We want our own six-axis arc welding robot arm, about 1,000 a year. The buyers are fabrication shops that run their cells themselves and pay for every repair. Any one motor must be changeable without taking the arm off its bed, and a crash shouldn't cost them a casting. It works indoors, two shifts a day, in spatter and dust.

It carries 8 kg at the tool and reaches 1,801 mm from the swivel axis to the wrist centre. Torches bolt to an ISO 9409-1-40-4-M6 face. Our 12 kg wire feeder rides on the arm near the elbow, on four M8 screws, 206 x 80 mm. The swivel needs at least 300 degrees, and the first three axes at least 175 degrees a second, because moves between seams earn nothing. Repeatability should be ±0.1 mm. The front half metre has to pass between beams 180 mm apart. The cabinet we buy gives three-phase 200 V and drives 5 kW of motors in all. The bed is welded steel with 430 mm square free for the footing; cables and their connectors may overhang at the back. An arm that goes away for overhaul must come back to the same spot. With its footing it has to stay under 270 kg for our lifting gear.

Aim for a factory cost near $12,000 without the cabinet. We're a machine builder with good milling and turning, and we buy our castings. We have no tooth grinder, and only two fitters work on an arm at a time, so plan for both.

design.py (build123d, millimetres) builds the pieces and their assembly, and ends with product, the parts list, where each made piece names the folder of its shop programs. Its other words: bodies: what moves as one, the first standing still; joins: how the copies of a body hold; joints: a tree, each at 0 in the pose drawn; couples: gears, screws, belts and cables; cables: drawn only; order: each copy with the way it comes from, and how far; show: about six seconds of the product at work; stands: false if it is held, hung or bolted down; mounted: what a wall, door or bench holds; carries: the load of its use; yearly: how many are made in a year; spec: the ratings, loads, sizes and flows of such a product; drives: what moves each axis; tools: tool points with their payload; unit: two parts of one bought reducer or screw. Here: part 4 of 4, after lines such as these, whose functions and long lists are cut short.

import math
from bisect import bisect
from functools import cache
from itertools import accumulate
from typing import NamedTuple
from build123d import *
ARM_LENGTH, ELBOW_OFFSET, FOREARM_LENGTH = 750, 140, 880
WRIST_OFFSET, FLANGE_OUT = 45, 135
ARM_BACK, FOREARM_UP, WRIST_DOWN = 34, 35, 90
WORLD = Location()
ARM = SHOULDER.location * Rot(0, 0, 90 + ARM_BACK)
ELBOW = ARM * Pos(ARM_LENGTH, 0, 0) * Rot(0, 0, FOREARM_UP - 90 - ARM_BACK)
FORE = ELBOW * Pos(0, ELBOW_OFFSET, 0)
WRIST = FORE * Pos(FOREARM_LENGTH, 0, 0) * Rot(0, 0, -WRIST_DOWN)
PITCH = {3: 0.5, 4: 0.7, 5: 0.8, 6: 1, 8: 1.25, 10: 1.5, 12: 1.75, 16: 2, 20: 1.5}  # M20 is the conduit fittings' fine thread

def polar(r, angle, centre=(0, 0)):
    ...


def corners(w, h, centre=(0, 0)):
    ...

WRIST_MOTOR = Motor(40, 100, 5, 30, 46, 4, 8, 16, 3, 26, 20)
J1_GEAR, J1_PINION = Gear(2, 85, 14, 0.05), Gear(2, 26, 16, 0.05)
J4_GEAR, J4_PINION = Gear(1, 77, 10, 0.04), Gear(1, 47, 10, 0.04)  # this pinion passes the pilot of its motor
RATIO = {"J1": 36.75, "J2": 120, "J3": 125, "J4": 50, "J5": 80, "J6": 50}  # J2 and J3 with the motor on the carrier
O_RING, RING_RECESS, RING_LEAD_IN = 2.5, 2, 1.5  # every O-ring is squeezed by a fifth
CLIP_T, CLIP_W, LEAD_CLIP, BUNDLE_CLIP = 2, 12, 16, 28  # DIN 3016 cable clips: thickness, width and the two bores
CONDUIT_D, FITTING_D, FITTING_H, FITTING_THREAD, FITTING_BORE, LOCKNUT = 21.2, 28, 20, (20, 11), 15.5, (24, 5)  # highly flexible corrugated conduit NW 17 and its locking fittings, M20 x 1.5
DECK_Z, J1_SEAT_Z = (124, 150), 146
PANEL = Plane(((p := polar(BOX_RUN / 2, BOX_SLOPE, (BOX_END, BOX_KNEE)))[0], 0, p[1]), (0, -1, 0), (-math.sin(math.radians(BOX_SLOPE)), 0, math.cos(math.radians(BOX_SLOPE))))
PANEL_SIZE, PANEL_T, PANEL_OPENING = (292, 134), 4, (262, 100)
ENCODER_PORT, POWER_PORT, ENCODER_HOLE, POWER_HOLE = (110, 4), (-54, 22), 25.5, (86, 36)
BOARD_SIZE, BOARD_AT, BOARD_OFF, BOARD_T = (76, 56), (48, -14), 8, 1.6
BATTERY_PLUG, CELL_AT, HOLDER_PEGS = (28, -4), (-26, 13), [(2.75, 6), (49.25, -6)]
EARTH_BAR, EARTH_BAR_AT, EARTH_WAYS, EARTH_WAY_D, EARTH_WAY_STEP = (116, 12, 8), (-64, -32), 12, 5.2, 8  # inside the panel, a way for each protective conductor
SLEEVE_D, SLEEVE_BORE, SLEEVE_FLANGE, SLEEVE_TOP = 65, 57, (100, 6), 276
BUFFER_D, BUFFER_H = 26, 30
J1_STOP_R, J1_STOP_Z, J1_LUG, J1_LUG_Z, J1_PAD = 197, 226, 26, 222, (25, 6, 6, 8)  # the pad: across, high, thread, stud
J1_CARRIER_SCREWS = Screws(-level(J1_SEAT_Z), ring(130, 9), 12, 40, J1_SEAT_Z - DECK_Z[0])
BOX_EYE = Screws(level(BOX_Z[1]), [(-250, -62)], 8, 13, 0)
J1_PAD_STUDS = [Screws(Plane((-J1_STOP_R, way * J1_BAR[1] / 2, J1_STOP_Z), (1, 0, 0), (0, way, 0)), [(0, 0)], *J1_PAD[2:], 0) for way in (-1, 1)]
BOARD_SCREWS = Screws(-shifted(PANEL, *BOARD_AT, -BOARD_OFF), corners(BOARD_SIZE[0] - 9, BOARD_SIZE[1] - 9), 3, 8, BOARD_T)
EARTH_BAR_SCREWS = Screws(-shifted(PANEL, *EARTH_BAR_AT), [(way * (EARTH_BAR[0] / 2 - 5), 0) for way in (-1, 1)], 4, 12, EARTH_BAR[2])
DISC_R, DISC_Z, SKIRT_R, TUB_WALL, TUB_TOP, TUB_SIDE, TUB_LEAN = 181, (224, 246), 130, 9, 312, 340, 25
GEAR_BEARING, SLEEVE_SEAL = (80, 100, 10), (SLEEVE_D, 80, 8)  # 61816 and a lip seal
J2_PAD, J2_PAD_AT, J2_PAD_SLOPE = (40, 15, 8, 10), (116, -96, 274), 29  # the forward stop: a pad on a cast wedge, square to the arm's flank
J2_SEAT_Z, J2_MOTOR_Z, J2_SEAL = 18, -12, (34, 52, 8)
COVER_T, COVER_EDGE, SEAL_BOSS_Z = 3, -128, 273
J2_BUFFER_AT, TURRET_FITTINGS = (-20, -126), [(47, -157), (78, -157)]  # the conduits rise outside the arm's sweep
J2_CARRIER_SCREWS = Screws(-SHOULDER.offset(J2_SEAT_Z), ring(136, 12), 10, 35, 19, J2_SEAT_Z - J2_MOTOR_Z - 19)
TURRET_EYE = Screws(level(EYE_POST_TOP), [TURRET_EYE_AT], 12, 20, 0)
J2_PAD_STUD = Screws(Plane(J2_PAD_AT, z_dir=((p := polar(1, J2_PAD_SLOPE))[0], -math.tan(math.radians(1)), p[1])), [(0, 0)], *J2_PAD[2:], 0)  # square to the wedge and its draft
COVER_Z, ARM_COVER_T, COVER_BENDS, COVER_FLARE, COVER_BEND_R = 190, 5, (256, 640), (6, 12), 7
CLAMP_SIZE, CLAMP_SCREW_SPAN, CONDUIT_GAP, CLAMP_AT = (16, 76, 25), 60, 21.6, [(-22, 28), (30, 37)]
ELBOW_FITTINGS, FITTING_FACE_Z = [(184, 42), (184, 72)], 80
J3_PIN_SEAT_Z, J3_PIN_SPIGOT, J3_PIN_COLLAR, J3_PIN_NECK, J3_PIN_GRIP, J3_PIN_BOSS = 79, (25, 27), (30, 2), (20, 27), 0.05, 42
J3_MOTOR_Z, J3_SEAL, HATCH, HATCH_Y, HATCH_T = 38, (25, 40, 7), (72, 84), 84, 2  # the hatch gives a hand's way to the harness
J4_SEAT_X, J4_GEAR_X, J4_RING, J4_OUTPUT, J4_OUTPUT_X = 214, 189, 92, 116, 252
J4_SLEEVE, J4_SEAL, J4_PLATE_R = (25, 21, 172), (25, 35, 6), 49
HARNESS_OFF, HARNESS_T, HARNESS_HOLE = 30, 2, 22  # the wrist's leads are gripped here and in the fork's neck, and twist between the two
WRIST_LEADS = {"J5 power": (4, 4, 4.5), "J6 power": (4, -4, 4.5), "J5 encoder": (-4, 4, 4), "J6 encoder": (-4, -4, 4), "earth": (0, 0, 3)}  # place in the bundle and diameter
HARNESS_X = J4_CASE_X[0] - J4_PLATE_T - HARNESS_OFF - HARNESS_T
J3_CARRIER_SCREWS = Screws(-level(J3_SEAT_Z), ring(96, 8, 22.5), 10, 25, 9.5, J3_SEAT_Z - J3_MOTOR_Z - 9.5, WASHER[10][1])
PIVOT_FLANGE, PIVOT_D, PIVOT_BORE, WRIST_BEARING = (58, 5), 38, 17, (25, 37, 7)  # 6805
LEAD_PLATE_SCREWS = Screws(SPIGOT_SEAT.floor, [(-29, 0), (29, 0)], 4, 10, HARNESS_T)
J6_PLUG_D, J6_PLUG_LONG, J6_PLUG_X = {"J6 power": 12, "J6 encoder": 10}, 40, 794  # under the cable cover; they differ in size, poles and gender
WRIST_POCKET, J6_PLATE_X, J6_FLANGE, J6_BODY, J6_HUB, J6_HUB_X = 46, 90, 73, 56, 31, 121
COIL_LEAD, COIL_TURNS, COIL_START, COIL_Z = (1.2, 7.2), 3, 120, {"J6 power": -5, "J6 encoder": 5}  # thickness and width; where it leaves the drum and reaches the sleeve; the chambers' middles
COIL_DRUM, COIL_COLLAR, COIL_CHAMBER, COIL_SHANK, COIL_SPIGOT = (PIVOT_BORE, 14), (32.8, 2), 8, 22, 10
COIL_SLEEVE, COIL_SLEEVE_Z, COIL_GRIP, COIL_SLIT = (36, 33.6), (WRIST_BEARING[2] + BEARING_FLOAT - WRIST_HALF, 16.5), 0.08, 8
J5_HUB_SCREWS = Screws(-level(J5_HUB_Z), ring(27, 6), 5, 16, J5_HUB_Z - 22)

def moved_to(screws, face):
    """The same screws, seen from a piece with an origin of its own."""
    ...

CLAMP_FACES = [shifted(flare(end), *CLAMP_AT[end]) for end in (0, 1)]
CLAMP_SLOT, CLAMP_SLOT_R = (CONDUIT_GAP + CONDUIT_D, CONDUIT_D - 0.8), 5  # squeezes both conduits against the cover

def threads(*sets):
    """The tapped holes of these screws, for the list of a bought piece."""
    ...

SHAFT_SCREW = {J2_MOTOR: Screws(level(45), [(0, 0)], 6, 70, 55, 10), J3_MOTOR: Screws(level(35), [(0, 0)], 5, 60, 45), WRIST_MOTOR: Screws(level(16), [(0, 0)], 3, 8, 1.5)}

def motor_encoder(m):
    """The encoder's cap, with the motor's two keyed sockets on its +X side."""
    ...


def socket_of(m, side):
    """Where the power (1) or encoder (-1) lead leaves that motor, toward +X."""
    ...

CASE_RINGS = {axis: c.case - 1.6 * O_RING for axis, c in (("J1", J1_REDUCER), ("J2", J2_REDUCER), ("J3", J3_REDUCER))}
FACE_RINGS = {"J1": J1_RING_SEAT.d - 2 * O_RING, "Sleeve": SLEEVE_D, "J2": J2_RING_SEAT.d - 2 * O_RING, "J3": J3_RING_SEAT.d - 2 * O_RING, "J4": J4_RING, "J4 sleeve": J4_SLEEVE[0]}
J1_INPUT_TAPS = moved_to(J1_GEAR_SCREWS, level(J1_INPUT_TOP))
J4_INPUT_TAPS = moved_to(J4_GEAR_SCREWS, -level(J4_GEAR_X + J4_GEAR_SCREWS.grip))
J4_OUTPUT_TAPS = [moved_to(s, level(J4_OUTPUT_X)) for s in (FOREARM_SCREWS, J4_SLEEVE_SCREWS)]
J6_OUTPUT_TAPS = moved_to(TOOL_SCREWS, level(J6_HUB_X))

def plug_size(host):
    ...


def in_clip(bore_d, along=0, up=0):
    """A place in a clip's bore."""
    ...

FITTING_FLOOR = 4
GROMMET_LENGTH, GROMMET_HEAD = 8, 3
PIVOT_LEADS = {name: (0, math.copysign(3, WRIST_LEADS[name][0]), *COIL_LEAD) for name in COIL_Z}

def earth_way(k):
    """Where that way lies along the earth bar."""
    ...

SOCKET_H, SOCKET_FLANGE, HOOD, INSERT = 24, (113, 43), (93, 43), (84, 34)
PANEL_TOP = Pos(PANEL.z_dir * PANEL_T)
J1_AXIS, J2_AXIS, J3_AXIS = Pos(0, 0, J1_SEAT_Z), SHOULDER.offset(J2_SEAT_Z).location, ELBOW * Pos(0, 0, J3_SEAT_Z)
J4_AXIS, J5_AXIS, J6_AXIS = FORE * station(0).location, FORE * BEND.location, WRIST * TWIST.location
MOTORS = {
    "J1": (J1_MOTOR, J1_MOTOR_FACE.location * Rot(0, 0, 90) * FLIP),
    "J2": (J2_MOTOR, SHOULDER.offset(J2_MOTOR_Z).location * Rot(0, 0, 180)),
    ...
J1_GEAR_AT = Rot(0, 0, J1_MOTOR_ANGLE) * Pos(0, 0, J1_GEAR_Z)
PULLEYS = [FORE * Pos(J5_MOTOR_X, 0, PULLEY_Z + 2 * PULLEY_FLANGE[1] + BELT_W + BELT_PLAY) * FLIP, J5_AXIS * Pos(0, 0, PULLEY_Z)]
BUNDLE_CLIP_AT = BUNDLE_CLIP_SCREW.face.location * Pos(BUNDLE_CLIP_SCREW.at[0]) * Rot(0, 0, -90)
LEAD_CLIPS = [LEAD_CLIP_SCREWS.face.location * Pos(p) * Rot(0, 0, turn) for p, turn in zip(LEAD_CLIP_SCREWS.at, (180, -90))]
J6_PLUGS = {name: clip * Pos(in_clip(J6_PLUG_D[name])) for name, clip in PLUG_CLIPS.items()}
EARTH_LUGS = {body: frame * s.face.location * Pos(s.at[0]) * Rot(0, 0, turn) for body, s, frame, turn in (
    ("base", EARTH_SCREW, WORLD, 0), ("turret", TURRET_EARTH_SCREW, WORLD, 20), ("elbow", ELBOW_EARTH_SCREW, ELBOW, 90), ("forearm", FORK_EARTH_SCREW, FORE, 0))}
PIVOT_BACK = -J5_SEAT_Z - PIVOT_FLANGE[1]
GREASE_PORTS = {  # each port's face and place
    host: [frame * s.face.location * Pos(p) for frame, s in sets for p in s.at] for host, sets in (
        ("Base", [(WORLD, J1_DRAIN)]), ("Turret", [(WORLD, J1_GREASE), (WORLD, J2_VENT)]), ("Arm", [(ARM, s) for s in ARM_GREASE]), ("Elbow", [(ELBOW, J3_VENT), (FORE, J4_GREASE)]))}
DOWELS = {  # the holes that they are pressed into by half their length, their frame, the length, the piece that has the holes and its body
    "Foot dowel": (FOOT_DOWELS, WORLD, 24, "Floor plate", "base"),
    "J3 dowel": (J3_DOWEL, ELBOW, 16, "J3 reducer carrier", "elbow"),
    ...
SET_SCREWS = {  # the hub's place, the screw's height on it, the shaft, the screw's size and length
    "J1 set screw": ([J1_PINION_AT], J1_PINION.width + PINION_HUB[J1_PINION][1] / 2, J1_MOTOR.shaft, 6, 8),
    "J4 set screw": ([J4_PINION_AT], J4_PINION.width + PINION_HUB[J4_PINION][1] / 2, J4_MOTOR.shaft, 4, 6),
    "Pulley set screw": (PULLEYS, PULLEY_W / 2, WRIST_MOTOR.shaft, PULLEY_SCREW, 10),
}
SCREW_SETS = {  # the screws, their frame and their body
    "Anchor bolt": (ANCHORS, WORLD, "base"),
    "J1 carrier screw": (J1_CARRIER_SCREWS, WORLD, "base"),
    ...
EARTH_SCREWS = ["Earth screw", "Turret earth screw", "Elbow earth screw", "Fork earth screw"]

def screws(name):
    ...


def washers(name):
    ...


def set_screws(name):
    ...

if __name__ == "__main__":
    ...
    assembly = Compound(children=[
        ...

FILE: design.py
        MOTORS["J6"][1] * motor_encoder(WRIST_MOTOR),  # J6 motor encoder-1
        *set_screws("J1 set screw"),  # J1 set screw
        *set_screws("J4 set screw"),  # J4 set screw
        *set_screws("Pulley set screw"),  # Pulley set screw
        *screws("Anchor bolt"),  # Anchor bolt
        *screws("J1 carrier screw"),  # J1 carrier screw
        *screws("J1 sleeve screw"),  # J1 sleeve screw
        *screws("Earth screw"),  # Earth screw
        *screws("Bundle clip screw"),  # Bundle clip screw
        *screws("Stop bar screw"),  # Stop bar screw
        *screws("Earth bar screw"),  # Earth bar screw
        *[w for name in EARTH_SCREWS for w in washers(name)],  # Earth washer
        *screws("Box screw"),  # Box screw
        *screws("Panel screw"),  # Panel screw
        *screws("Power socket screw"),  # Power socket screw
        *screws("Encoder socket screw"),  # Encoder socket screw
        *screws("Board screw"),  # Board screw
        *screws("Zero plate screw"),  # Zero plate screw
        *screws("J1 case screw"),  # J1 case screw
        *screws("J1 motor screw"),  # J1 motor screw
        *screws("J1 gear screw"),  # J1 gear screw
        *screws("Lead clip screw"),  # Lead clip screw
        *screws("J2 carrier screw"),  # J2 carrier screw
        *screws("J2 motor screw"),  # J2 motor screw
        *screws("Turret cover screw"),  # Turret cover screw
        *screws("J2 buffer screw"),  # J2 buffer screw
        *screws("Duct cover screw"),  # Duct cover screw
        *screws("Turret earth screw"),  # Turret earth screw
        *screws("J2 shaft screw"),  # J2 shaft screw
        *screws("J2 case screw"),  # J2 case screw
        *screws("J3 case screw"),  # J3 case screw
        *screws("Conduit cover screw"),  # Conduit cover screw
        *screws("Lower clamp screw"),  # Lower clamp screw
        *screws("Upper clamp screw"),  # Upper clamp screw
        *screws("J3 carrier screw"),  # J3 carrier screw
        *washers("J3 carrier screw"),  # J3 carrier washer
        *screws("J3 motor screw"),  # J3 motor screw
        *screws("J3 shaft screw"),  # J3 shaft screw
        *screws("Cap screw"),  # Cap screw
        *screws("Hatch screw"),  # Hatch screw
        *screws("Elbow earth screw"),  # Elbow earth screw
        *screws("J4 case screw"),  # J4 case screw
        *screws("J4 through screw"),  # J4 through screw
        *screws("J4 ring screw"),  # J4 ring screw
        *screws("J4 plate screw"),  # J4 plate screw
        *screws("Harness screw"),  # Harness screw
        *screws("J4 motor screw"),  # J4 motor screw
        *screws("J4 gear screw"),  # J4 gear screw
        *screws("J4 sleeve screw"),  # J4 sleeve screw
        *screws("Forearm screw"),  # Forearm screw
        *screws("Fork screw"),  # Fork screw
        *screws("Lead plate screw"),  # Lead plate screw
        *screws("Plug clip screw"),  # Plug clip screw
        *screws("Fork earth screw"),  # Fork earth screw
        *screws("J5 case screw"),  # J5 case screw
        *screws("Pivot screw"),  # Pivot screw
        *screws("J5 plate screw"),  # J5 plate screw
        *screws("J5 motor screw"),  # J5 motor screw
        *screws("Belt cover screw"),  # Belt cover screw
        *screws("Cable cover screw"),  # Cable cover screw
        *screws("J5 hub screw"),  # J5 hub screw
        *screws("J6 case screw"),  # J6 case screw
        *screws("J6 motor screw"),  # J6 motor screw
        *screws("Wrist cap screw"),  # Wrist cap screw
        *screws("J6 shaft screw"),  # J6 shaft screw
        *screws("Tool flange screw"),  # Tool flange screw
    ])


# ================================================================ the product
WHITE, DARK, BLACK, STEEL = "#e9efea paint", "#363a47 paint", "#1d1f24 paint", "steel"
IRON, ALLOY, SHEET, GEAR_STEEL = "ductile iron", "aluminium A356", "aluminium 5052-H32", "alloy steel 42CrMo4"  # the foundry treats A356 to T6 before it is machined
# The gear steel comes quenched and tempered and the teeth are cut last, so they keep their form; their flanks bear 540 of the 670 MPa that it allows
MADE = {
    "Floor plate": ("mild steel S235", DARK), "Base": (IRON, DARK), "Connector box": (ALLOY, DARK), "Connector panel": ("steel DC01", DARK), "Battery board": ("FR4", "green plastic"),
    "J1 sleeve": ("steel C45", STEEL), "J1 gear": (GEAR_STEEL, STEEL), "J1 pinion": (GEAR_STEEL, STEEL), "Turret": (IRON, DARK), "Turret cover": ("steel DC01", "#8f959d paint"),
    "Upper arm": (ALLOY, WHITE), "Conduit cover": (SHEET, "#e2ebdf paint"), "Conduit clamp": ("aluminium 6061-T6", "aluminium"),
    "Elbow housing": (ALLOY, WHITE), "Motor cap": ("PC V0", "#e9efea plastic"), "Hatch cover": (SHEET, WHITE), "J4 case": (ALLOY, WHITE), "J4 motor plate": ("mild steel S235", "zinc steel"),
    "J4 gear": (GEAR_STEEL, STEEL), "J4 pinion": (GEAR_STEEL, STEEL), "J4 sleeve": ("stainless steel 303", "stainless steel"), "Harness plate": ("steel DC01", "zinc steel"),
    "Forearm tube": (ALLOY, WHITE), "Fork": (ALLOY, WHITE), "Oval cover": ("aluminium A380", WHITE), "J5 motor plate": ("mild steel S235", "zinc steel"), "Pulley": ("aluminium 6061-T6", "aluminium"),
    "Wrist pivot": ("steel C45", STEEL), "Wrist housing": (ALLOY, WHITE), "Wrist cap": (SHEET, WHITE), "J6 motor plate": ("aluminium 6061-T6", "aluminium"), "Tool flange": ("stainless steel 303", "chrome"),
    "Zero plate": ("steel DC01", "zinc steel"), "Duct cover": ("steel DC01", DARK), "Lead plate": ("steel DC01", "zinc steel"),
    "J1 stop bar": ("structural steel S355", "zinc steel"), "Elbow stop pin": ("mild steel S235", "zinc steel"), "Coil drum": ("acetal (POM)", "white plastic"), "Coil sleeve": ("acetal (POM)", "white plastic"),
}
SERVOS = {  # watts, grams, rated and peak torque of the motor in N m, the link that carries it
    "J1": (1600, 6200, 5.1, 15.3, "turret"), "J2": (2000, 9500, 7.6, 22.9, "turret"), "J3": (1000, 3500, 3.2, 9.5, "elbow"),
    "J4": (200, 1300, 0.64, 1.9, "elbow"), "J5": (100, 600, 0.32, 0.95, "forearm"), "J6": (100, 600, 0.32, 0.95, "wrist"),
}


def bought(name, grams, finish=STEEL, material="steel", **more):
    return {"bought": name, "grams": grams, "finish": finish, "material": material, **more}


def male(d, length, fine=None):
    return [{"male": True, "d": d, "pitch": fine or PITCH[d], "from": (0, 0, 0), "to": (0, 0, -length)}]


GREASED_SHAFTS = ("J1", "J4", "J6")  # these stand in their gear rooms, so their motors come with the maker's oil seal


def servo(axis):
    watts, grams, m = *SERVOS[axis][:2], MOTORS[axis][0]
    name = f"AC servo motor {axis} 200 V {watts} W, {m.frame} frame, with 24 V brake and 17-bit absolute encoder" + (", oil-tight shaft" if axis in GREASED_SHAFTS else "")
    return {f"{axis} motor stator": bought(name, round(0.55 * grams), BLACK), f"{axis} motor brake": bought(name, round(0.2 * grams), BLACK),
            f"{axis} motor rotor": bought(name, round(0.2 * grams), threads=threads(SHAFT_SCREW[m]) if m in SHAFT_SCREW else []),
            f"{axis} motor encoder": bought(name, round(0.05 * grams), "aluminium" if axis == "J1" else BLACK, "aluminium")}


def reducer(axis, name, **parts):
    return {f"{axis} reducer {part}": bought(f"{name}, {RATIO[axis]}:1", grams, threads=threads(*taps)) for part, (grams, *taps) in parts.items()}


def seal(size, grams):
    return bought("radial lip seal {} x {} x {} NBR".format(*size), grams, "black rubber", "rubber NBR")


def copies(*names):
    """Every copy of these pieces; a name with its number stands for itself."""
    count = lambda n: len(sets[0].at) if (sets := SCREW_SETS.get(n) or DOWELS.get(n)) else SEVERAL.get(n, 1)
    return [c for n in names for c in ([n] if n[-1].isdigit() else [f"{n}-{k + 1}" for k in range(count(n))])]


def motor(axis, *parts):
    return [f"{axis} motor {part}" for part in parts or ("stator", "brake", "encoder", "rotor")]


SEVERAL = {"Anchor spacer": 4, "Board standoff": 4, "J1 stop pad": 2, "Turret fitting": 2, "Locknut": 2, "Elbow fitting": 2, "Elbow stop pin": 2, "Elbow buffer": 2, "Lead clip": 2, "Conduit clamp": 2, "Oval cover": 2, "Harness spacer": 2,
           "J3 carrier washer": len(J3_CARRIER_SCREWS.at), **{f"{host} grease plug": len(ports) for host, ports in GREASE_PORTS.items()}}
BODIES = {
    "base": ["Floor plate", "Base", "Anchor spacer", "Connector box", "Connector panel", "Board standoff", "Battery board", "Power socket", "Power plug", "Encoder socket", "Encoder plug", "Cable eye", "J1 sleeve", "Earth lug-1", "J1 stop pad", "J1 reducer carrier",
             "J1 face ring", "Sleeve face ring", "Bundle clip", "Base grease plug", "Zero plate", "J1 stop bar", "Earth bar", "Earth washer-1"],
    "turret": ["Turret", "J1 reducer case", "J1 O-ring", "Gear bearing outer ring", "J1 lip seal", "Turret cover", "Turret fitting", "Locknut", "Duct cover", "Stop buffer", "J2 stop pad", "Lifting eye", "Turret grease plug", "Lead clip", "Earth lug-2",
               "J2 reducer carrier", "J2 lip seal", "J2 face ring", "Earth washer-2"],
    "upper arm": ["Upper arm", "J2 reducer case", "J2 O-ring", "Arm grease plug", "Conduit cover", "Conduit clamp", "J3 reducer case", "J3 O-ring"],
    "elbow": ["Elbow housing", "J3 reducer carrier", "J3 carrier washer", "J3 lip seal", "J3 face ring", "Motor cap", "Hatch cover", "Elbow fitting", "Elbow stop pin", "Elbow buffer", "Elbow grease plug", "Earth lug-3", "Earth washer-3",
              "J4 case", "J4 motor plate", "J4 lip seal", "J4 face ring", "J4 reducer ring", "Harness spacer", "Harness plate", "Harness grommet-1"],
    "forearm": ["Forearm tube", "J4 reducer output", "J4 sleeve", "Fork", "Lead plate", "Harness grommet-2", "Plug clip", "J6 plug", "Earth lug-4", "Oval cover", "J5 motor plate", "Toothed belt", "J5 reducer case", "Wrist pivot", "Pivot grommet", "Wrist bearing inner ring",
                "J4 sleeve face ring", "Encoder plug clip", "J6 encoder plug", "Earth washer-4", "Coil drum"],
    "wrist": ["Wrist housing", "J5 reducer output", "Wrist bearing outer ring", "Wrist cap", "J6 motor plate", "J6 reducer case", "Coil sleeve"],
    "flange": ["Tool flange", "J6 reducer output"],
    "J1 input": ["J1 reducer input", "J1 gear", "Gear bearing inner ring"], "J1 rotor": ["J1 motor rotor", "J1 pinion", "J1 set screw"],
    "J2 rotor": ["J2 motor rotor", "J2 reducer input"], "J3 rotor": ["J3 motor rotor", "J3 reducer input"],
    "J4 input": ["J4 reducer input", "J4 gear"], "J4 rotor": ["J4 motor rotor", "J4 pinion", "J4 set screw"],
    "J5 input": ["J5 reducer input", "Pulley-2", "Pulley set screw-2"], "J5 rotor": ["J5 motor rotor", "Pulley-1", "Pulley set screw-1"], "J6 rotor": ["J6 motor rotor", "J6 reducer input"],
}


def way(frame, direction=(0, 0, 1)):
    return tuple((frame * Pos(direction)).position - frame.position)


def hinge(name, on, moves, frame, span=None, sense=1):
    return {"name": name, "type": "hinge", "on": on, "moves": moves, "at": tuple(frame.position), "axis": way(frame, (0, 0, sense)), **({"range": span} if span else {})}


def drive(axis, stage, efficiency, speed, limit):
    """What the motor gives at the joint, as far as the reducer's (rated, peak) limit allows."""
    rated, peak = (min(round(torque * RATIO[axis] * stage * efficiency), most) for torque, most in zip(SERVOS[axis][2:4], limit))
    return {"joint": axis, "by": copies(*motor(axis, "stator", "rotor")), "rated": rated, "peak": peak, "speed": speed, "brake": True}


def put(*names, by=None, frame=WORLD, travel=60, **more):
    return {"put": [c for n in names for c in ([n] if n[0] == "@" else copies(n))], **({"from": way(frame, by), "travel": travel} if by else {}), **more}


def drive_in(name):
    s, frame, _ = SCREW_SETS[name]
    return put(name, by=tuple(s.face.z_dir), frame=frame, travel=s.length + s.sunk + 2)


def press_in(name):
    h, frame, length, *_ = DOWELS[name]
    return put(name, by=tuple(h.face.z_dir), frame=frame, travel=length)


def plug(host, *ports):
    """These ports of that piece lie side by side."""
    return put(*(f"{host} grease plug-{k}" for k in ports), by=UP, frame=GREASE_PORTS[host][ports[0] - 1], travel=12)


def earth(k, travel=60):
    """An earth lug, its serrated washer and its screw."""
    s, frame, _ = SCREW_SETS[EARTH_SCREWS[k - 1]]
    return [*(put(f"Earth {part}-{k}", by=tuple(s.face.z_dir), frame=frame, travel=travel) for part in ("lug", "washer")), drive_in(EARTH_SCREWS[k - 1])]


def tighten(name, k=0):
    return put(f"{name}-{k + 1}", by=(-1, 0, 0), frame=SET_SCREWS[name][0][k], travel=16)


def group(name, *steps):
    return {"group": name, "steps": list(steps)}


UP, DOWN, OUT, BACK = (0, 0, 1), (0, 0, -1), (1, 0, 0), (-1, 0, 0)
J1_PARTS, J2_PARTS, J3_PARTS = ([f"{a} reducer carrier", f"{a} reducer case"] for a in ("J1", "J2", "J3"))
ORDER = [
    group("swivel reducer", put(*J1_PARTS, "J1 reducer input"), put("J1 O-ring", in_place="opened"), put("J1 gear", by=UP), drive_in("J1 gear screw"), put("Gear bearing inner ring", "Gear bearing outer ring", by=UP)),
    group("swivel", put("Turret"), put("J1 lip seal", by=DOWN, travel=80), put("@swivel reducer", by=DOWN, travel=90), drive_in("J1 case screw"), plug("Turret", 1, 2), plug("Turret", 3),
          put("Lead clip", by=(0, 1, 0), travel=20), drive_in("Lead clip screw"), *earth(2), put("J2 stop pad", by=UP, frame=J2_PAD_STUD.face.location, travel=20)),
    group("swivel stop", put("J1 stop bar"), *(put(f"J1 stop pad-{k + 1}", by=tuple(s.face.z_dir), travel=15) for k, s in enumerate(J1_PAD_STUDS))),
    put("Base"), plug("Base", 1), put("Zero plate", by=OUT, travel=20), drive_in("Zero plate screw"), put("@swivel stop", by=BACK, travel=40), drive_in("Stop bar screw"),
    put("J1 face ring", by=UP, travel=90), put("@swivel", by=UP, travel=120), drive_in("J1 carrier screw"), put("Sleeve face ring", by=DOWN, travel=120), put("J1 sleeve", by=DOWN, travel=270), drive_in("J1 sleeve screw"),
    *earth(1), put("Bundle clip", by=DOWN, travel=80), drive_in("Bundle clip screw"),
    group("floor plate", put("Floor plate"), press_in("Foot dowel")), put("@floor plate", by=DOWN, travel=30), put("Anchor spacer", by=UP, travel=20), drive_in("Anchor bolt"),
    group("swivel motor", put(*motor("J1")), put("J1 pinion", by=DOWN), tighten("J1 set screw")), put("@swivel motor", by=UP, travel=150), drive_in("J1 motor screw"),
    group("turret cover", put("Turret cover"), put("Turret fitting", by=UP, travel=20), put("Locknut", by=DOWN, travel=15)), put("@turret cover", by=UP, travel=40), drive_in("Turret cover screw"),
    put("Duct cover", by=(0, -1, 0), travel=20), drive_in("Duct cover screw"), put("Stop buffer", by=UP), drive_in("J2 buffer screw"), put("Lifting eye", by=UP, travel=30),
    put("J2 lip seal", by=UP, frame=ARM), put("J2 face ring", by=UP, frame=ARM),
    group("shoulder reducer", put(*J2_PARTS), put("J2 O-ring", in_place="opened")), group("elbow reducer", put(*J3_PARTS), press_in("J3 dowel"), put("J3 O-ring", in_place="opened")),
    group("upper arm", put("Upper arm"), put("@shoulder reducer", by=DOWN, frame=ARM, travel=70), drive_in("J2 case screw"), put("@elbow reducer", by=DOWN, frame=ARM), drive_in("J3 case screw"), put("Arm grease plug", by=UP, frame=ARM)),
    put("@upper arm", by=UP, frame=ARM, travel=180), drive_in("J2 carrier screw"),
    group("shoulder motor", put(*motor("J2")), put("J2 reducer input", by=UP, frame=ARM), drive_in("J2 shaft screw")), put("@shoulder motor", by=DOWN, frame=ARM, travel=130), drive_in("J2 motor screw"),
    group("roll plate", put("J4 motor plate"), put("J4 lip seal", by=OUT, frame=FORE)),
    group("roll motor", put(*motor("J4")), put("J4 pinion", by=OUT, frame=FORE), tighten("J4 set screw")),
    group("roll drive", put("J4 case"), press_in("J4 plate dowel"), put("J4 face ring", by=OUT, frame=FORE), put("J4 reducer ring", "J4 reducer output", "J4 reducer input", by=OUT, frame=FORE), drive_in("J4 ring screw"), put("J4 gear", by=BACK, frame=FORE), drive_in("J4 gear screw"),
          put("@roll plate", by=BACK, frame=FORE), drive_in("J4 plate screw"), put("J4 sleeve face ring", by=OUT, frame=FORE), put("J4 sleeve", by=OUT, frame=FORE, travel=90), drive_in("J4 sleeve screw"), put("@roll motor", by=BACK, frame=FORE), drive_in("J4 motor screw") | {"travel": 120},
          put("Harness spacer", by=BACK, frame=FORE), put("Harness plate", by=BACK, frame=FORE), drive_in("Harness screw"), put("Harness grommet-1", by=BACK, frame=FORE), plug("Elbow", 2, 3)),
    group("elbow", put("Elbow housing"), put("J3 lip seal", by=UP, frame=ELBOW), put("J3 face ring", by=UP, frame=ELBOW), plug("Elbow", 1), put("Elbow fitting", by=UP, frame=ELBOW),
          put("Elbow stop pin", by=UP, frame=ELBOW), put("Elbow buffer", by=UP, frame=ELBOW), press_in("Dowel"), put("@roll drive", by=OUT, frame=ELBOW, travel=170), drive_in("J4 case screw"), drive_in("J4 through screw")),
    put("@elbow", by=DOWN, frame=ELBOW, travel=120), put("J3 carrier washer", by=DOWN, frame=ELBOW, travel=140), drive_in("J3 carrier screw"), *earth(3, 130),
    group("elbow motor", put(*motor("J3")), put("J3 reducer input", by=UP, frame=ELBOW), drive_in("J3 shaft screw")), put("@elbow motor", by=DOWN, frame=ELBOW, travel=220), drive_in("J3 motor screw"),
    put("Forearm tube", by=OUT, frame=FORE), *({"put": copies("Forearm screw")[2 * k:2 * k + 2], "path": [way(FORE, (22, 0, 0)), way(FORE, (0, *p))]} for k, p in enumerate(corners(80, 80))),
    group("twist motor", put("J6 motor plate"), put(*motor("J6"), by=BACK, frame=WRIST), drive_in("J6 motor screw"), put("J6 reducer input", by=OUT, frame=WRIST), drive_in("J6 shaft screw")),
    group("twist reducer", put("J6 reducer case", "J6 reducer output"), press_in("Flange dowel")),  # an anvil through the case's open bore backs the output, so that its bearing takes no force
    group("bend motor", put("J5 motor plate"), put(*motor("J5"), by=DOWN, frame=FORE), drive_in("J5 motor screw"), put("Pulley-1", by=UP, frame=FORE), tighten("Pulley set screw")),
    group("pivot", put("Wrist pivot"), put("Wrist bearing inner ring", "Wrist bearing outer ring", by=UP, frame=FORE), put("Coil drum", by=UP, frame=FORE)),
    group("wrist", put("Fork"), press_in("Fork dowel"), put("Lead plate", by=BACK, frame=FORE), drive_in("Lead plate screw"), put("Harness grommet-2", by=BACK, frame=FORE),
          put("Wrist housing", by=OUT, frame=FORE, travel=120), put("J5 reducer case", "J5 reducer output", "J5 reducer input", by=UP, frame=FORE), drive_in("J5 case screw"), drive_in("J5 hub screw") | {"travel": 100},
          put("@twist motor", by=OUT, frame=WRIST, travel=130), put("Coil sleeve", by=DOWN, frame=FORE, travel=80),  # the J6 leads, plugged to the motor, hang out through the sleeve and are drawn through the drum
          put("@pivot", by=DOWN, frame=FORE, travel=80), drive_in("Pivot screw"), put("Pivot grommet", by=DOWN, frame=FORE),  # three turns of the pivot wind them on before it is screwed down
          put("@twist reducer", by=OUT, frame=WRIST), drive_in("J6 case screw"), put("Tool flange", by=OUT, frame=WRIST), drive_in("Tool flange screw"),
          *earth(4), put("Plug clip", "Encoder plug clip", by=DOWN, frame=FORE), put("J6 plug", "J6 encoder plug", by=OUT, frame=FORE, travel=28), drive_in("Plug clip screw"),
          put("Pulley-2", by=UP, frame=FORE), tighten("Pulley set screw", 1), put("@bend motor", by=UP, frame=FORE, travel=110), put("Toothed belt", in_place="wound"), drive_in("J5 plate screw")),  # the belt is slipped on with the motor slid inward, then tensioned
    put("@wrist", by=OUT, frame=FORE), *({"put": copies("Fork screw")[k:k + 2], "path": [way(FORE, (-28, 0, 0)), way(FORE, (0, 0, side))]} for k, side in ((0, -50), (2, 50))),
    put("Wrist cap", by=BACK, frame=WRIST), drive_in("Wrist cap screw"), put("Oval cover-1", by=UP, frame=FORE), drive_in("Belt cover screw"), put("Oval cover-2", by=DOWN, frame=FORE), drive_in("Cable cover screw"),
    put("Motor cap", by=DOWN, frame=ELBOW), drive_in("Cap screw"), put("Hatch cover", by=BACK, frame=ELBOW), drive_in("Hatch screw"),
    group("conduit cover", put("Conduit cover"), put("Conduit clamp", by=DOWN, frame=ARM), drive_in("Lower clamp screw"), drive_in("Upper clamp screw")), put("@conduit cover", by=UP, frame=ARM), drive_in("Conduit cover screw"),
    put("Connector box", by=BACK), drive_in("Box screw") | {"travel": 130}, put("Cable eye", by=UP, travel=20),
    group("panel", put("Connector panel"), put("Board standoff", by=UP, frame=PANEL.location), put("Battery board", by=DOWN, frame=PANEL.location), drive_in("Board screw"), put("Earth bar", by=DOWN, frame=PANEL.location), drive_in("Earth bar screw"),
          put("Power socket", "Encoder socket", by=UP, frame=PANEL.location), drive_in("Power socket screw"), drive_in("Encoder socket screw")),
    put("@panel", by=UP, frame=PANEL.location), drive_in("Panel screw"), put("Power plug", "Encoder plug", by=UP, frame=PANEL.location),
]


def leg(body, frame, *points):
    """Points that move with that body; a point of six numbers brings its direction."""
    return [(body, (frame * Pos(p[:3])).position, way(frame, p[3:]) if len(p) > 3 else None) for p in points]


def cable(d, finish, *legs):
    """Where no direction is given, the cable follows the arc through the point and its neighbours."""
    points = [p for part in legs for p in part]
    runs = [None, *(b[1] - a[1] for a, b in zip(points, points[1:])), None]
    arc = lambda u, v: tuple((u / u.length**2 + v / v.length**2).normalized())
    return {"d": d, "finish": finish, "through": [[body, tuple(p), given or arc(*runs[k:k + 2])] for k, (body, p, given) in enumerate(points)]}


def into_motor(axis, side):
    m, frame = MOTORS[axis]
    return leg(SERVOS[axis][4], frame, (*socket_of(m, side), *BACK))


def from_panel(port, u):
    return leg("base", PANEL.location, (port[0] + u, port[1], PANEL_T - 16, *DOWN))

def from_earth_bar(k):
    return leg("base", EARTH_BAR_SCREWS.face.location, (earth_way(k), 0, 1, *UP), (earth_way(k), 0, EARTH_BAR[2] + 2, *UP))


def up_the_base(start, via, x, y):
    """From the panel through the neck and the clip, where it lies at x, y in the bundle, and up the sleeve, where it twists."""
    across, _, low = in_clip(BUNDLE_CLIP, y, x)
    held = leg("base", BUNDLE_CLIP_AT, *((across, along, low, 0, 1, 0) for along in (-CLIP_W, 56)))
    return start + leg("base", WORLD, via) + held + leg("base", WORLD, (1.4 * x, 1.4 * y, DECK_Z[0], *UP)) + leg("turret", WORLD, (1.4 * x, 1.4 * y, SLEEVE_TOP - 28, *UP))


def earth_core(k, d, lead):
    """From its way in the earth bar into that lead's sheath, and on inside it."""
    core = cable(d, EARTH, from_earth_bar(k))
    return {**core, "through": core["through"] + lead["through"][1:]}


def lead_clip(k, off):
    return leg("turret", LEAD_CLIPS[k], (*in_clip(LEAD_CLIP, off), 0, 1, 0))


def into_lug(body):
    return leg(body, EARTH_LUGS[body], (-22, 0, 4, *OUT))


def up_to_fitting(side):
    foot = TURRET_FITTINGS[side < 0]
    return leg("turret", WORLD, (*foot, TUB_TOP + COVER_T - FITTING_THREAD[1], *UP), (*foot, TUB_TOP + COVER_T + FITTING_FLOOR, *UP))


# The slack for all of J2: the rear conduit (1) has 450 mm between its fitting and the lower clamp, the front one (-1) 435 mm. Each bow's first point is the turret's,
# the others are the arm's. They stand forward and out from the hub
SHOULDER_BOWS = {
    1: [(62, -161, 381, 29, -10, 40), (7, 9, 217, 20, -38, 25), (50, -25, 239, 47, -15, 9), (108, -25, 236, 44, 14, -14), (196, 32, 186, 49, 19, -11)],
    -1: [(93, -160, 380, 31, -4, 41), (0, -10, 200, 24, -36, 24), (49, -43, 225, 48, -12, 9), (109, -41, 220, 45, 15, -15), (188, 4, 187, 40, 25, -9)],
}


def conduit(side, loop):
    """From the turret in its bow past the shoulder's axis, under the cover and round the elbow's axis."""
    y, middle, (bow, *lower) = side * CONDUIT_GAP / 2, CLAMP_SLOT[1] / 2, SHOULDER_BOWS[side]
    clamps = [leg("upper arm", ARM * f.location, (0, y, -middle, *OUT)) for f in CLAMP_FACES]
    under, foot, head = COVER_Z - CONDUIT_D / 2 - 0.5, TURRET_FITTINGS[side < 0], ELBOW_FITTINGS[side > 0]
    return cable(CONDUIT_D, "black plastic", leg("turret", WORLD, *((*foot, TUB_TOP + COVER_T + z, *UP) for z in (FITTING_FLOOR, FITTING_H)), bow), leg("upper arm", ARM, *lower), clamps[0],
                 leg("upper arm", ARM, (320, 30 + y, under, *OUT), (630, 35 + y, under, *OUT)), clamps[1], leg("elbow", ELBOW, *loop, *((*head, FITTING_FACE_Z + z, *DOWN) for z in (FITTING_H, FITTING_FLOOR))))


def from_conduit(side, x, y, *points):
    head = ELBOW_FITTINGS[side > 0]
    return leg("elbow", ELBOW, *((head[0] + x, head[1] + y, FITTING_FACE_Z + z, *DOWN) for z in (FITTING_FLOOR, -FITTING_THREAD[1])), *points)


def down_the_forearm(name):
    """Gripped in the elbow and in the fork's neck; the half metre between them twists with J4."""
    y, z, _ = WRIST_LEADS[name]
    neck = LEAD_PLATE_SCREWS.face.origin.X - HARNESS_T
    return leg("elbow", FORE, (HARNESS_X - GROMMET_HEAD, y, z, *OUT), (J4_SLEEVE[2] + 10, y, z, *OUT)) + leg("forearm", FORE, (neck - 40, y, z, *OUT), (neck + GROMMET_LENGTH, y, z, *OUT))


def at_plug(name, end):
    """Where that lead enters (-1) or leaves (1) its plug under the cable cover."""
    at = (FORE.inverse() * J6_PLUGS[name]).position
    return leg("forearm", FORE, (at.X + end * J6_PLUG_LONG / 2, at.Y, at.Z, *OUT))


COIL_STEP, COIL_FOLD = 45, 5  # degrees from point to point, and the radius on which a lead leaves the drum


def through_the_pivot(name, rise):
    """A flat lead of the J6 motor: from its plug through the grommet, up the drum and out of its slit on the radius rise, clockwise round its chamber, and through the sleeve's slit to the motor."""
    y, z, thick, steps = PIVOT_LEADS[name][1], COIL_Z[name], COIL_LEAD[0], 360 * COIL_TURNS // COIL_STEP
    inner, outer = (COIL_DRUM[0] + thick) / 2, (COIL_SLEEVE[1] - thick) / 2
    centre = polar(inner - COIL_FOLD, COIL_START)
    fold = [(*polar(COIL_FOLD, a, centre), z, *polar(1, a - 90), 0) for a in (270, 220, 170)]
    spiral = [(*polar(inner + (outer - inner) * (k / steps) ** 1.5, angle := COIL_START - k * COIL_STEP), z, *polar(1, angle - 90 + 2 * (0 < k < steps)), 0) for k in range(steps + 1)]
    socket = (WRIST.inverse() * MOTORS["J6"][1] * Pos(socket_of(WRIST_MOTOR, 1))).position
    gripped = leg("forearm", FORE, (FOREARM_LENGTH - 10, y, PIVOT_BACK - 13, *OUT), *((FOREARM_LENGTH, y, PIVOT_BACK + h, *UP) for h in (-GROMMET_HEAD, GROMMET_LENGTH)))
    return cable(thick, POWER if "power" in name else SIGNAL, at_plug(name, 1), gripped, leg("forearm", WRIST, (fold[0][0] + rise, fold[0][1], z - rise, *UP), *fold, *spiral[:steps // 2]),
                 leg("wrist", WRIST, *spiral[steps // 2:], (*polar(8.5, COIL_START - 90, spiral[-1]), z, *spiral[-1][3:]), (socket.X, socket.Y, z, 0, 1, 0)))


# Supply: the cabinet, which is left out, holds the main breaker, the six servo amplifiers (three-phase 200 V, 25 A in all), the fused 24 V 5 A brake supply,
# the 5 V encoder supply and the two-channel stop circuit, which cuts the amplifiers and drops the brakes. Each amplifier trips on its motor's overload.
#   power socket: U, V and W of J1 and J2 on the six poles of 40 A, of J3 and J4 on the six of 16 A; those of J5 and J6 and the six brake pairs on 18 of the poles of 10 A; its earth contact takes one wire of 6 mm2, to the earth bar
#     J1 lead 4 x 2.5 + 2 (9 A, 27 A for a second), J2 lead 4 x 2.5 + 2 (11 A, 33 A)
#     arm trunk and rear conduit: J3 4 x 1 + 2 (5 A, 15 A), J4 4 x 0.75 + 2 (1.5 A, 4.5 A), J5 and J6 3 x 0.3 + 0.75 earth + 2 (1.1 A, 3.3 A), and two earth wires
#   encoder socket, 26 poles: 5 V, 0 V and a data pair of each encoder; J1 and J2 leads, arm trunk and front conduit for J3 to J6
#   J6 power, brake and encoder: two flat leads of 6 x 0.3 (ETFE, 600 V) run from the motor's sockets round the coil drum to two plugs under the cable cover, which can't be swapped
#   battery board, 3.6 V lithium behind a diode and a resistor: joins the encoder harness at its socket and keeps the turn counts with the power off; its 1 F capacitor holds them for 40 minutes while the cell is changed
#   earth bar, one conductor to a way: the socket's wire, the six motors' earth cores, which join their leads in the box, and four bonding wires, each to a screw of its own:
#     4 mm2 to the base and to the turret, 2.5 mm2 to the elbow and to the fork; J6's earth core earths the wrist
#     the upper arm carries only the doubly insulated conduits, and the torch is mounted insulated from the flange
# The trunks are loose cores in a sleeve that run on through the conduits; each is drawn as one cable up to its conduit
POWER, SIGNAL, EARTH = "black rubber", "#3f6fb0 plastic", "#7fb636 plastic"
POWER_LEADS = {
    "J1": cable(10, POWER, up_the_base(from_panel(POWER_PORT, -20), (-220, 48, 104), -6, 6.5), leg("turret", WORLD, (-17, 21, 328)), lead_clip(0, -3), leg("turret", WORLD, (-117, 33, 370), (-123, 76, 406)), into_motor("J1", 1)),
    "J2": cable(10, POWER, up_the_base(from_panel(POWER_PORT, 0), (-220, 30, 92), 5, 6.5), leg("turret", WORLD, (10, 16, 278)), lead_clip(1, 3), leg("turret", WORLD, (51, 53, 399), (45, 111, 425)), into_motor("J2", 1)),
    "arm": cable(12, POWER, up_the_base(from_panel(POWER_PORT, 20), (-215, -8, 104), -4.5, -5.5), leg("turret", WORLD, (-2, -20, 284, 1, -3, 3), (10, -56, 299, 1, -3, 0), (24, -94, 284, 1, -3, -4), (35, -123, 269, 1, -3, 0), (43, -147, 279, 1, -3, 3)), up_to_fitting(1)),
}
CABLES = [
    cable(26, POWER, leg("base", PANEL_TOP * PANEL.location, (POWER_PORT[0], POWER_PORT[1] - 50, SOCKET_H + 24, 0, -1, 0)), leg("base", WORLD, (-426, 32, 76), (-425, -23, 30), (-384, -104, 14, 0.6, -0.8, 0))),
    cable(13, POWER, leg("base", PANEL_TOP * PANEL.location, (ENCODER_PORT[0], ENCODER_PORT[1] - 112, 31, 0, -1, 0), (ENCODER_PORT[0] + 4, ENCODER_PORT[1] - 176, 27, 0, -1, 0))),
    POWER_LEADS["J1"],
    cable(6, SIGNAL, up_the_base(from_panel(ENCODER_PORT, 5), (-214, -54, 122), -11, 0.5), leg("turret", WORLD, (-16, 5, 313)), lead_clip(0, 5), leg("turret", WORLD, (-126, 47, 368), (-118, 78, 398)), into_motor("J1", -1)),
    POWER_LEADS["J2"],
    cable(6, SIGNAL, up_the_base(from_panel(ENCODER_PORT, 0), (-207, -54, 73), 11, -0.5), leg("turret", WORLD, (27, 8, 284)), lead_clip(1, -5), leg("turret", WORLD, (61, 51, 409), (58, 116, 454)), into_motor("J2", -1)),
    POWER_LEADS["arm"],
    cable(9, SIGNAL, up_the_base(from_panel(ENCODER_PORT, -5), (-245, -41, 115), 6, -7), leg("turret", WORLD, (18, -46, 295), (27, -71, 291), (50, -113, 265), (63, -134, 266)), up_to_fitting(-1)),
    conduit(1, [(-14, 46, 190), (28, 74, 202), (145, 78, 178)]),
    conduit(-1, [(-11, -16, 192), (44, 30, 208), (145, 42, 178)]),
    cable(6, POWER, from_conduit(1, 0, -4.5, (164, 54, 33), (119, 29, 33), (73, 11, 7), (61, 11, -50), (48, 27, -90), (17.6, 35, -98, *BACK))),
    cable(4, SIGNAL, from_conduit(-1, 0, -5, (166, 26, 39), (117, 12, 29), (78, 4, -3), (60, 5, -51), (44, 22, -92), (17.6, 35, -108, *BACK))),
    cable(5, POWER, from_conduit(1, -5, 0, (150, 81, 42), (116, 110, 56), (89, 144, 48)), into_motor("J4", 1)),
    cable(4, SIGNAL, from_conduit(-1, -5, 0, (164, 42, 45), (113, 71, 40), (71, 124, 30), (75, 125, 4)), into_motor("J4", -1)),
    cable(4.5, POWER, from_conduit(1, 5, 0, (167, 82, 42), (128, 112, 47), (108, 141, 26)), down_the_forearm("J5 power"), leg("forearm", FORE, (690, 1, -14)), into_motor("J5", -1)),
    cable(4.5, POWER, from_conduit(1, 0, 5, (166, 90, 44), (130, 113, 52), (102, 144, 24)), down_the_forearm("J6 power"), leg("forearm", FORE, (694, 8, -28), (712, 9, -52), (745, 9, -68)), at_plug("J6 power", -1)),
    through_the_pivot("J6 power", 4),
    cable(4, SIGNAL, from_conduit(-1, 5, 0, (171, 54, 44), (137, 87, 59), (117, 126, 30)), down_the_forearm("J5 encoder"), leg("forearm", FORE, (689, -5, -10)), into_motor("J5", 1)),
    cable(4, SIGNAL, from_conduit(-1, 0, 5, (159, 57, 45), (126, 92, 60), (109, 128, 23)), down_the_forearm("J6 encoder"), leg("forearm", FORE, (693, -9, -29), (712, -10, -52), (745, -9, -68)), at_plug("J6 encoder", -1)),
    through_the_pivot("J6 encoder", 6),
    cable(3, "red plastic", leg("base", BOARD_SCREWS.face.location, (BATTERY_PLUG[0], BATTERY_PLUG[1], BOARD_T + 7, *UP)), leg("base", PANEL.location, (91, -7, -32), (ENCODER_PORT[0], ENCODER_PORT[1] - 7, PANEL_T - 16, *UP))),
    cable(4.5, EARTH, from_panel(POWER_PORT, -38), leg("base", PANEL.location, (POWER_PORT[0] - 46, (POWER_PORT[1] + EARTH_BAR_AT[1]) / 2, -38)), [(body, p, tuple(-v for v in on)) for body, p, on in from_earth_bar(0)[::-1]]),
    earth_core(2, 3, POWER_LEADS["J1"]), earth_core(4, 3, POWER_LEADS["J2"]), *(earth_core(k, 2.5, POWER_LEADS["arm"]) for k in range(6, EARTH_WAYS)),
    cable(4, EARTH, from_earth_bar(1), leg("base", WORLD, (-262, 80, 100), (-206, 52, 119), (-150, 16, 116)), into_lug("base")),
    cable(4, EARTH, up_the_base(from_earth_bar(3), (-222, 33, 108), 1.6, -0.1), leg("turret", WORLD, (-15, -12, 290), (-23, -52, 280), (4, -80, 276)), into_lug("turret")),
    cable(3, EARTH, from_conduit(1, 0, 0, (163, 70, 42), (100, 66, 46), (58, 53, 36)), into_lug("elbow")),
    cable(3, EARTH, from_conduit(1, 4.3, 4.3, (175, 94, 50), (135, 122, 50), (112, 139, 22)), down_the_forearm("earth"), leg("forearm", FORE, (683, -18, -14), (705, -15, -47), (717, -23, -65)), into_lug("forearm")),
]

product = {
    "name": "Six-axis arc welding arm, 8 kg, 1801 mm",
    "yearly": 1000,
    "pieces": {
        **{name: {"folder": name.lower().replace(" ", "_"), "material": material, "finish": finish} for name, (material, finish) in MADE.items()},
        **{name: piece for axis in SERVOS for name, piece in servo(axis).items()},
        **reducer("J1", "hollow cycloidal reducer size 100C", carrier=(11000, moved_to(J1_CARRIER_SCREWS, -Plane.XY)), case=(7000,), input=(1500, J1_INPUT_TAPS)),
        **reducer("J2", "cycloidal reducer size 125N", carrier=(9400, moved_to(J2_CARRIER_SCREWS, -Plane.XY)), case=(4100,), input=(400,)),
        **reducer("J3", "cycloidal reducer size 42N", carrier=(4100, moved_to(J3_CARRIER_SCREWS, -Plane.XY)), case=(2000,), input=(180,)),
        **reducer("J4", "hollow strain wave reducer size 32 with crossed roller bearing for 580 N m of tilt", ring=(1300,), output=(1550, *J4_OUTPUT_TAPS), input=(250, J4_INPUT_TAPS)),
        **reducer("J5", "strain wave reducer size 17 with crossed roller bearing", case=(400,), output=(220, J5_HUB_SCREWS), input=(70,)),
        **reducer("J6", "strain wave reducer size 14 with crossed roller bearing", case=(340,), output=(110, J6_OUTPUT_TAPS), input=(50,)),
        **{f"{name} {kind}": bought(f"O-ring {d:g} x {O_RING} NBR", math.ceil(d / 50), "black rubber", "rubber NBR") for kind, rings in (("O-ring", CASE_RINGS), ("face ring", FACE_RINGS)) for name, d in rings.items()},
        "J1 lip seal": seal(SLEEVE_SEAL, 30), "J2 lip seal": seal(J2_SEAL, 15), "J3 lip seal": seal(J3_SEAL, 9), "J4 lip seal": seal(J4_SEAL, 5),
        "Gear bearing inner ring": bought("ball bearing 61816, 80 x 100 x 10", 60), "Gear bearing outer ring": bought("ball bearing 61816, 80 x 100 x 10", 90),
        "Wrist bearing inner ring": {"bought": "BEARING 6805"}, "Wrist bearing outer ring": {"bought": "BEARING 6805"},
        "Toothed belt": bought("toothed belt HTD 410-5M-9", 14, "black rubber", "rubber CR"),
        "Stop buffer": bought("urethane stop buffer 26 x 30 with steel core, M8", 45, "black plastic"),  # core and urethane jacket are one solid
        "Elbow buffer": bought(f"urethane sleeve {J3_PIN_NECK[0]} x {BUFFER_D} x {J3_PIN_NECK[1]}, 90 Shore A", 7, "#e9efea plastic", "TPU"),
        **{f"{axis} stop pad": bought("urethane stop pad {} x {} on a steel disc, stud M{} x {}".format(*size), size[0], "black plastic", threads=male(*size[2:])) for axis, size in (("J1", J1_PAD), ("J2", J2_PAD))},
        "Anchor spacer": bought("hardened spacer sleeve 17 x 30 x 14, yellow zinc", 52, "brass"),
        "Lifting eye": bought("eye bolt DIN 580 M12", 180, "zinc steel", threads=male(TURRET_EYE.d, TURRET_EYE.length)),
        "Cable eye": bought("eye bolt DIN 580 M8", 60, "zinc steel", threads=male(BOX_EYE.d, BOX_EYE.length)),
        **{f"{host} grease plug": bought(f"taper plug DIN 906 M{d} x {pitch}", d - 6, "zinc steel", threads=male(d, length, pitch)) for host in GREASE_PORTS for d, pitch, length in [plug_size(host)]},
        **{name: bought(f"rubber-lined cable clip DIN 3016, {d} x {CLIP_W}, M5", round(d / 2), "zinc steel") for name, d in (("Lead clip", LEAD_CLIP), ("Bundle clip", BUNDLE_CLIP), *zip(("Plug clip", "Encoder plug clip"), J6_PLUG_D.values()))},
        **{f"{host} fitting": bought("locking conduit fitting NW 17, M20 x 1.5, IP66", 12, "black plastic", "PA6", threads=male(*FITTING_THREAD)) for host in ("Turret", "Elbow")},
        "Locknut": bought("locknut M20 x 1.5 for conduit fittings", 7, "zinc steel", threads=[male(FITTING_THREAD[0], LOCKNUT[1])[0] | {"male": False}]),
        **{name: bought(f"slit strain relief grommet for {len(leads)} cables, {hole} hole", 3, "black rubber", "rubber EPDM") for name, hole, leads in (("Harness grommet", HARNESS_HOLE, WRIST_LEADS), ("Pivot grommet", PIVOT_BORE, PIVOT_LEADS))},
        "Harness spacer": bought(f"spacer sleeve 4.3 x 8 x {HARNESS_OFF}", 3, "aluminium", "aluminium"),
        "J6 plug": bought("keyed in-line power connector, 12 across, 6 poles, 250 V 5 A, sockets toward the supply", 10, "black plastic", "PA6"),
        "J6 encoder plug": bought("keyed in-line signal connector, 10 across, 8 poles, 30 V 1 A, pins toward the supply", 7, "#3f6fb0 plastic", "PA6"),
        "Earth bar": bought(f"brass earth terminal bar, {EARTH_WAYS} screw ways for 0.75 to 10 mm2", 80, "brass", "brass"),
        "Earth washer": bought("serrated lock washer DIN 6798 A 5.3", 0.3, "zinc steel"),
        "Power socket": bought("keyed modular panel socket size 16B, 250 V, 6 poles of 40 A, 6 of 16 A and 20 of 10 A, with earth contact", 220, DARK, "aluminium"),
        "Power plug": bought("keyed modular plug size 16B with side hood, 250 V, 6 poles of 40 A, 6 of 16 A and 20 of 10 A", 340, DARK, "aluminium"),
        "Encoder socket": bought("keyed bayonet panel socket MIL-DTL-26482 16-26, 26 poles of 5 A", 30, BLACK, "aluminium"), "Encoder plug": bought("keyed bayonet elbow plug MIL-DTL-26482 16-26, 26 poles of 5 A", 80, BLACK, "aluminium"),
        "Earth lug": bought("ring terminal M5, 4 mm2", 2, "zinc steel", "copper"), "Board standoff": {"bought": f"STANDOFF M3x{BOARD_OFF + PANEL_T}"},
        "J3 carrier washer": {"bought": f"ISO7089 M{J3_CARRIER_SCREWS.d}"},  # hardened, 300 HV
        **{name: {"bought": f"ISO2338 {h.d}x{length}"} for name, (h, _, length, *_) in DOWELS.items()},
        **{name: {"bought": f"ISO4026 M{d}x{length}"} for name, (*_, d, length) in SET_SCREWS.items()},
        # Screws are class 12.9, black or zinc flake coated; they and the set screws go in with medium thread locker, but the earth screws dry, on bare faces
        **{name: {"bought": f"ISO4762 M{s.d}x{s.length}", "finish": "blackened steel" if s.d > 6 or name == "J6 case screw" else "zinc steel"} for name, (s, *_) in SCREW_SETS.items()},
    },
    "bodies": {body: copies(*names, *(n for axis, s in SERVOS.items() if s[4] == body for n in motor(axis, "stator", "brake", "encoder")), *(n for n, s in (SCREW_SETS | DOWELS).items() if s[-1] == body)) for body, names in BODIES.items()},
    "joins": [  # the motor flanges on grease rooms, the J4 motor plate and the outer covers are bedded in liquid gasket, which holds nothing and is left out
        ["J1 lip seal-1", "Turret-1", "press"], ["J2 lip seal-1", "Turret-1", "press"], ["J3 lip seal-1", "Elbow housing-1", "press"], ["J4 lip seal-1", "J4 motor plate-1", "press"],
        ["Gear bearing inner ring-1", "J1 gear-1", "press"], ["Wrist bearing inner ring-1", "Wrist pivot-1", "press"],
        *([c, f"{host}-1", "press"] for name, (*_, host, _) in DOWELS.items() for c in copies(name)), *([c, "Connector panel-1", "press"] for c in copies("Board standoff")),
        ["Harness grommet-1", "Harness plate-1", "press"], ["Harness grommet-2", "Lead plate-1", "press"], ["Pivot grommet-1", "Wrist pivot-1", "press"],
        ["J6 plug-1", "Plug clip-1", "clamp"], ["J6 encoder plug-1", "Encoder plug clip-1", "clamp"], ["Coil drum-1", "Wrist pivot-1", "press"], ["Coil sleeve-1", "Wrist housing-1", "press"],
        *(join for pin, sleeve in zip(copies("Elbow stop pin"), copies("Elbow buffer")) for join in ([pin, "Elbow housing-1", "press"], [sleeve, pin, "press"])),
        ["Power plug-1", "Power socket-1", "press"], ["Encoder plug-1", "Encoder socket-1", "press"],  # pushed on, then held by a latch and by a bayonet ring
    ],
    "joints": [
        hinge("J1", "base", "turret", J1_AXIS, [-170, 170]),
        hinge("J2", "turret", "upper arm", J2_AXIS, [ARM_BACK - 90, ARM_BACK + 165], -1),  # 90 back to 165 forward of upright
        hinge("J3", "upper arm", "elbow", J3_AXIS, [-85 - FOREARM_UP + ARM_BACK, 180 - FOREARM_UP + ARM_BACK]),  # 85 down to 180 up from square
        hinge("J4", "elbow", "forearm", J4_AXIS * Pos(0, 0, J4_SEAT_X), [-180, 180]),
        hinge("J5", "forearm", "wrist", J5_AXIS, [WRIST_DOWN - 165, WRIST_DOWN + 115]),  # 280 in all; the offset barrel folds further down than up
        hinge("J6", "wrist", "flange", J6_AXIS * Pos(0, 0, J6_HUB_X), [-360, 360]),
        hinge("J1 input", "turret", "J1 input", J1_GEAR_AT), hinge("J4 input", "elbow", "J4 input", J4_AXIS * Pos(0, 0, J4_SEAT_X)), hinge("J5 input", "forearm", "J5 input", PULLEYS[1]),
        *(hinge(f"{axis} rotor", s[4], f"{axis} rotor", MOTORS[axis][1], sense=-1 if axis == "J1" else 1) for axis, s in SERVOS.items()),
    ],
    "couples": [
        *({"follows": f"{axis} {part}", "drive": axis, "ratio": sense * RATIO[axis], "between": [f"{axis} reducer input-1", f"{axis} reducer {output}-1"], "unit": True}
          for axis, part, output, sense in (("J1", "input", "carrier", -1), ("J2", "rotor", "case", 1), ("J3", "rotor", "carrier", 1), ("J4", "input", "output", -1), ("J5", "input", "output", -1), ("J6", "rotor", "output", -1))),
        {"follows": "J1 rotor", "drive": "J1 input", "ratio": -J1_GEAR.teeth / J1_PINION.teeth, "between": ["J1 pinion-1", "J1 gear-1"]},
        {"follows": "J4 rotor", "drive": "J4 input", "ratio": -J4_GEAR.teeth / J4_PINION.teeth, "between": ["J4 pinion-1", "J4 gear-1"]},
        {"follows": "J5 rotor", "drive": "J5 input", "between": ["Pulley-1", "Pulley-2"], "belt": "Toothed belt-1"},
    ],
    "drives": [
        drive("J1", J1_GEAR.teeth / J1_PINION.teeth, 0.85, 195, (980, 2450)), drive("J2", 1, 0.85, 197, (1225, 3062)), drive("J3", 1, 0.85, 205, (412, 1029)),
        drive("J4", J4_GEAR.teeth / J4_PINION.teeth, 0.75, 385, (76, 216)), drive("J5", 1, 0.75, 375, (29, 56)), drive("J6", 1, 0.75, 624, (7, 23)),
    ],
    "tools": [{"on": "Tool flange-1", "at": tuple((J6_AXIS * Pos(0, 0, FLANGE_OUT)).position), "payload_kg": 8}],
    "carries": [{"on": ["Elbow housing-1"], "newtons": 120}],  # the wire feeder
    "cables": CABLES,
    "order": ORDER,
    "show": [
        {"move": {"J1": -35, "J2": 62, "J3": -8, "J4": 35, "J5": 35}, "seconds": 1.5},
        {"move": {"J1": 0, "J2": 52, "J3": -22, "J4": 0, "J5": 45, "J6": 180}, "seconds": 1.2, "steady": True},
        {"move": {"J1": 35, "J2": 62, "J3": -8, "J4": -35, "J5": 35, "J6": 360}, "seconds": 1.2, "steady": True},
        {"move": {"J1": 70, "J2": 25, "J3": 10, "J4": -90, "J5": 90, "J6": 0}, "seconds": 1.1},
        {"move": {"J1": 0, "J2": 0, "J3": 0, "J4": 0, "J5": 0}, "seconds": 1.3},
    ],
    "stands": False,
    "mounted": ["Floor plate-1"],  # welded to the bed of the cell
    "spec": {"grams": 215000 + 23000, "volts": 200, "watts": 5000, "mates": [["Tool flange-1", "PCD 40"]]},  # the arm and its floor plate
}
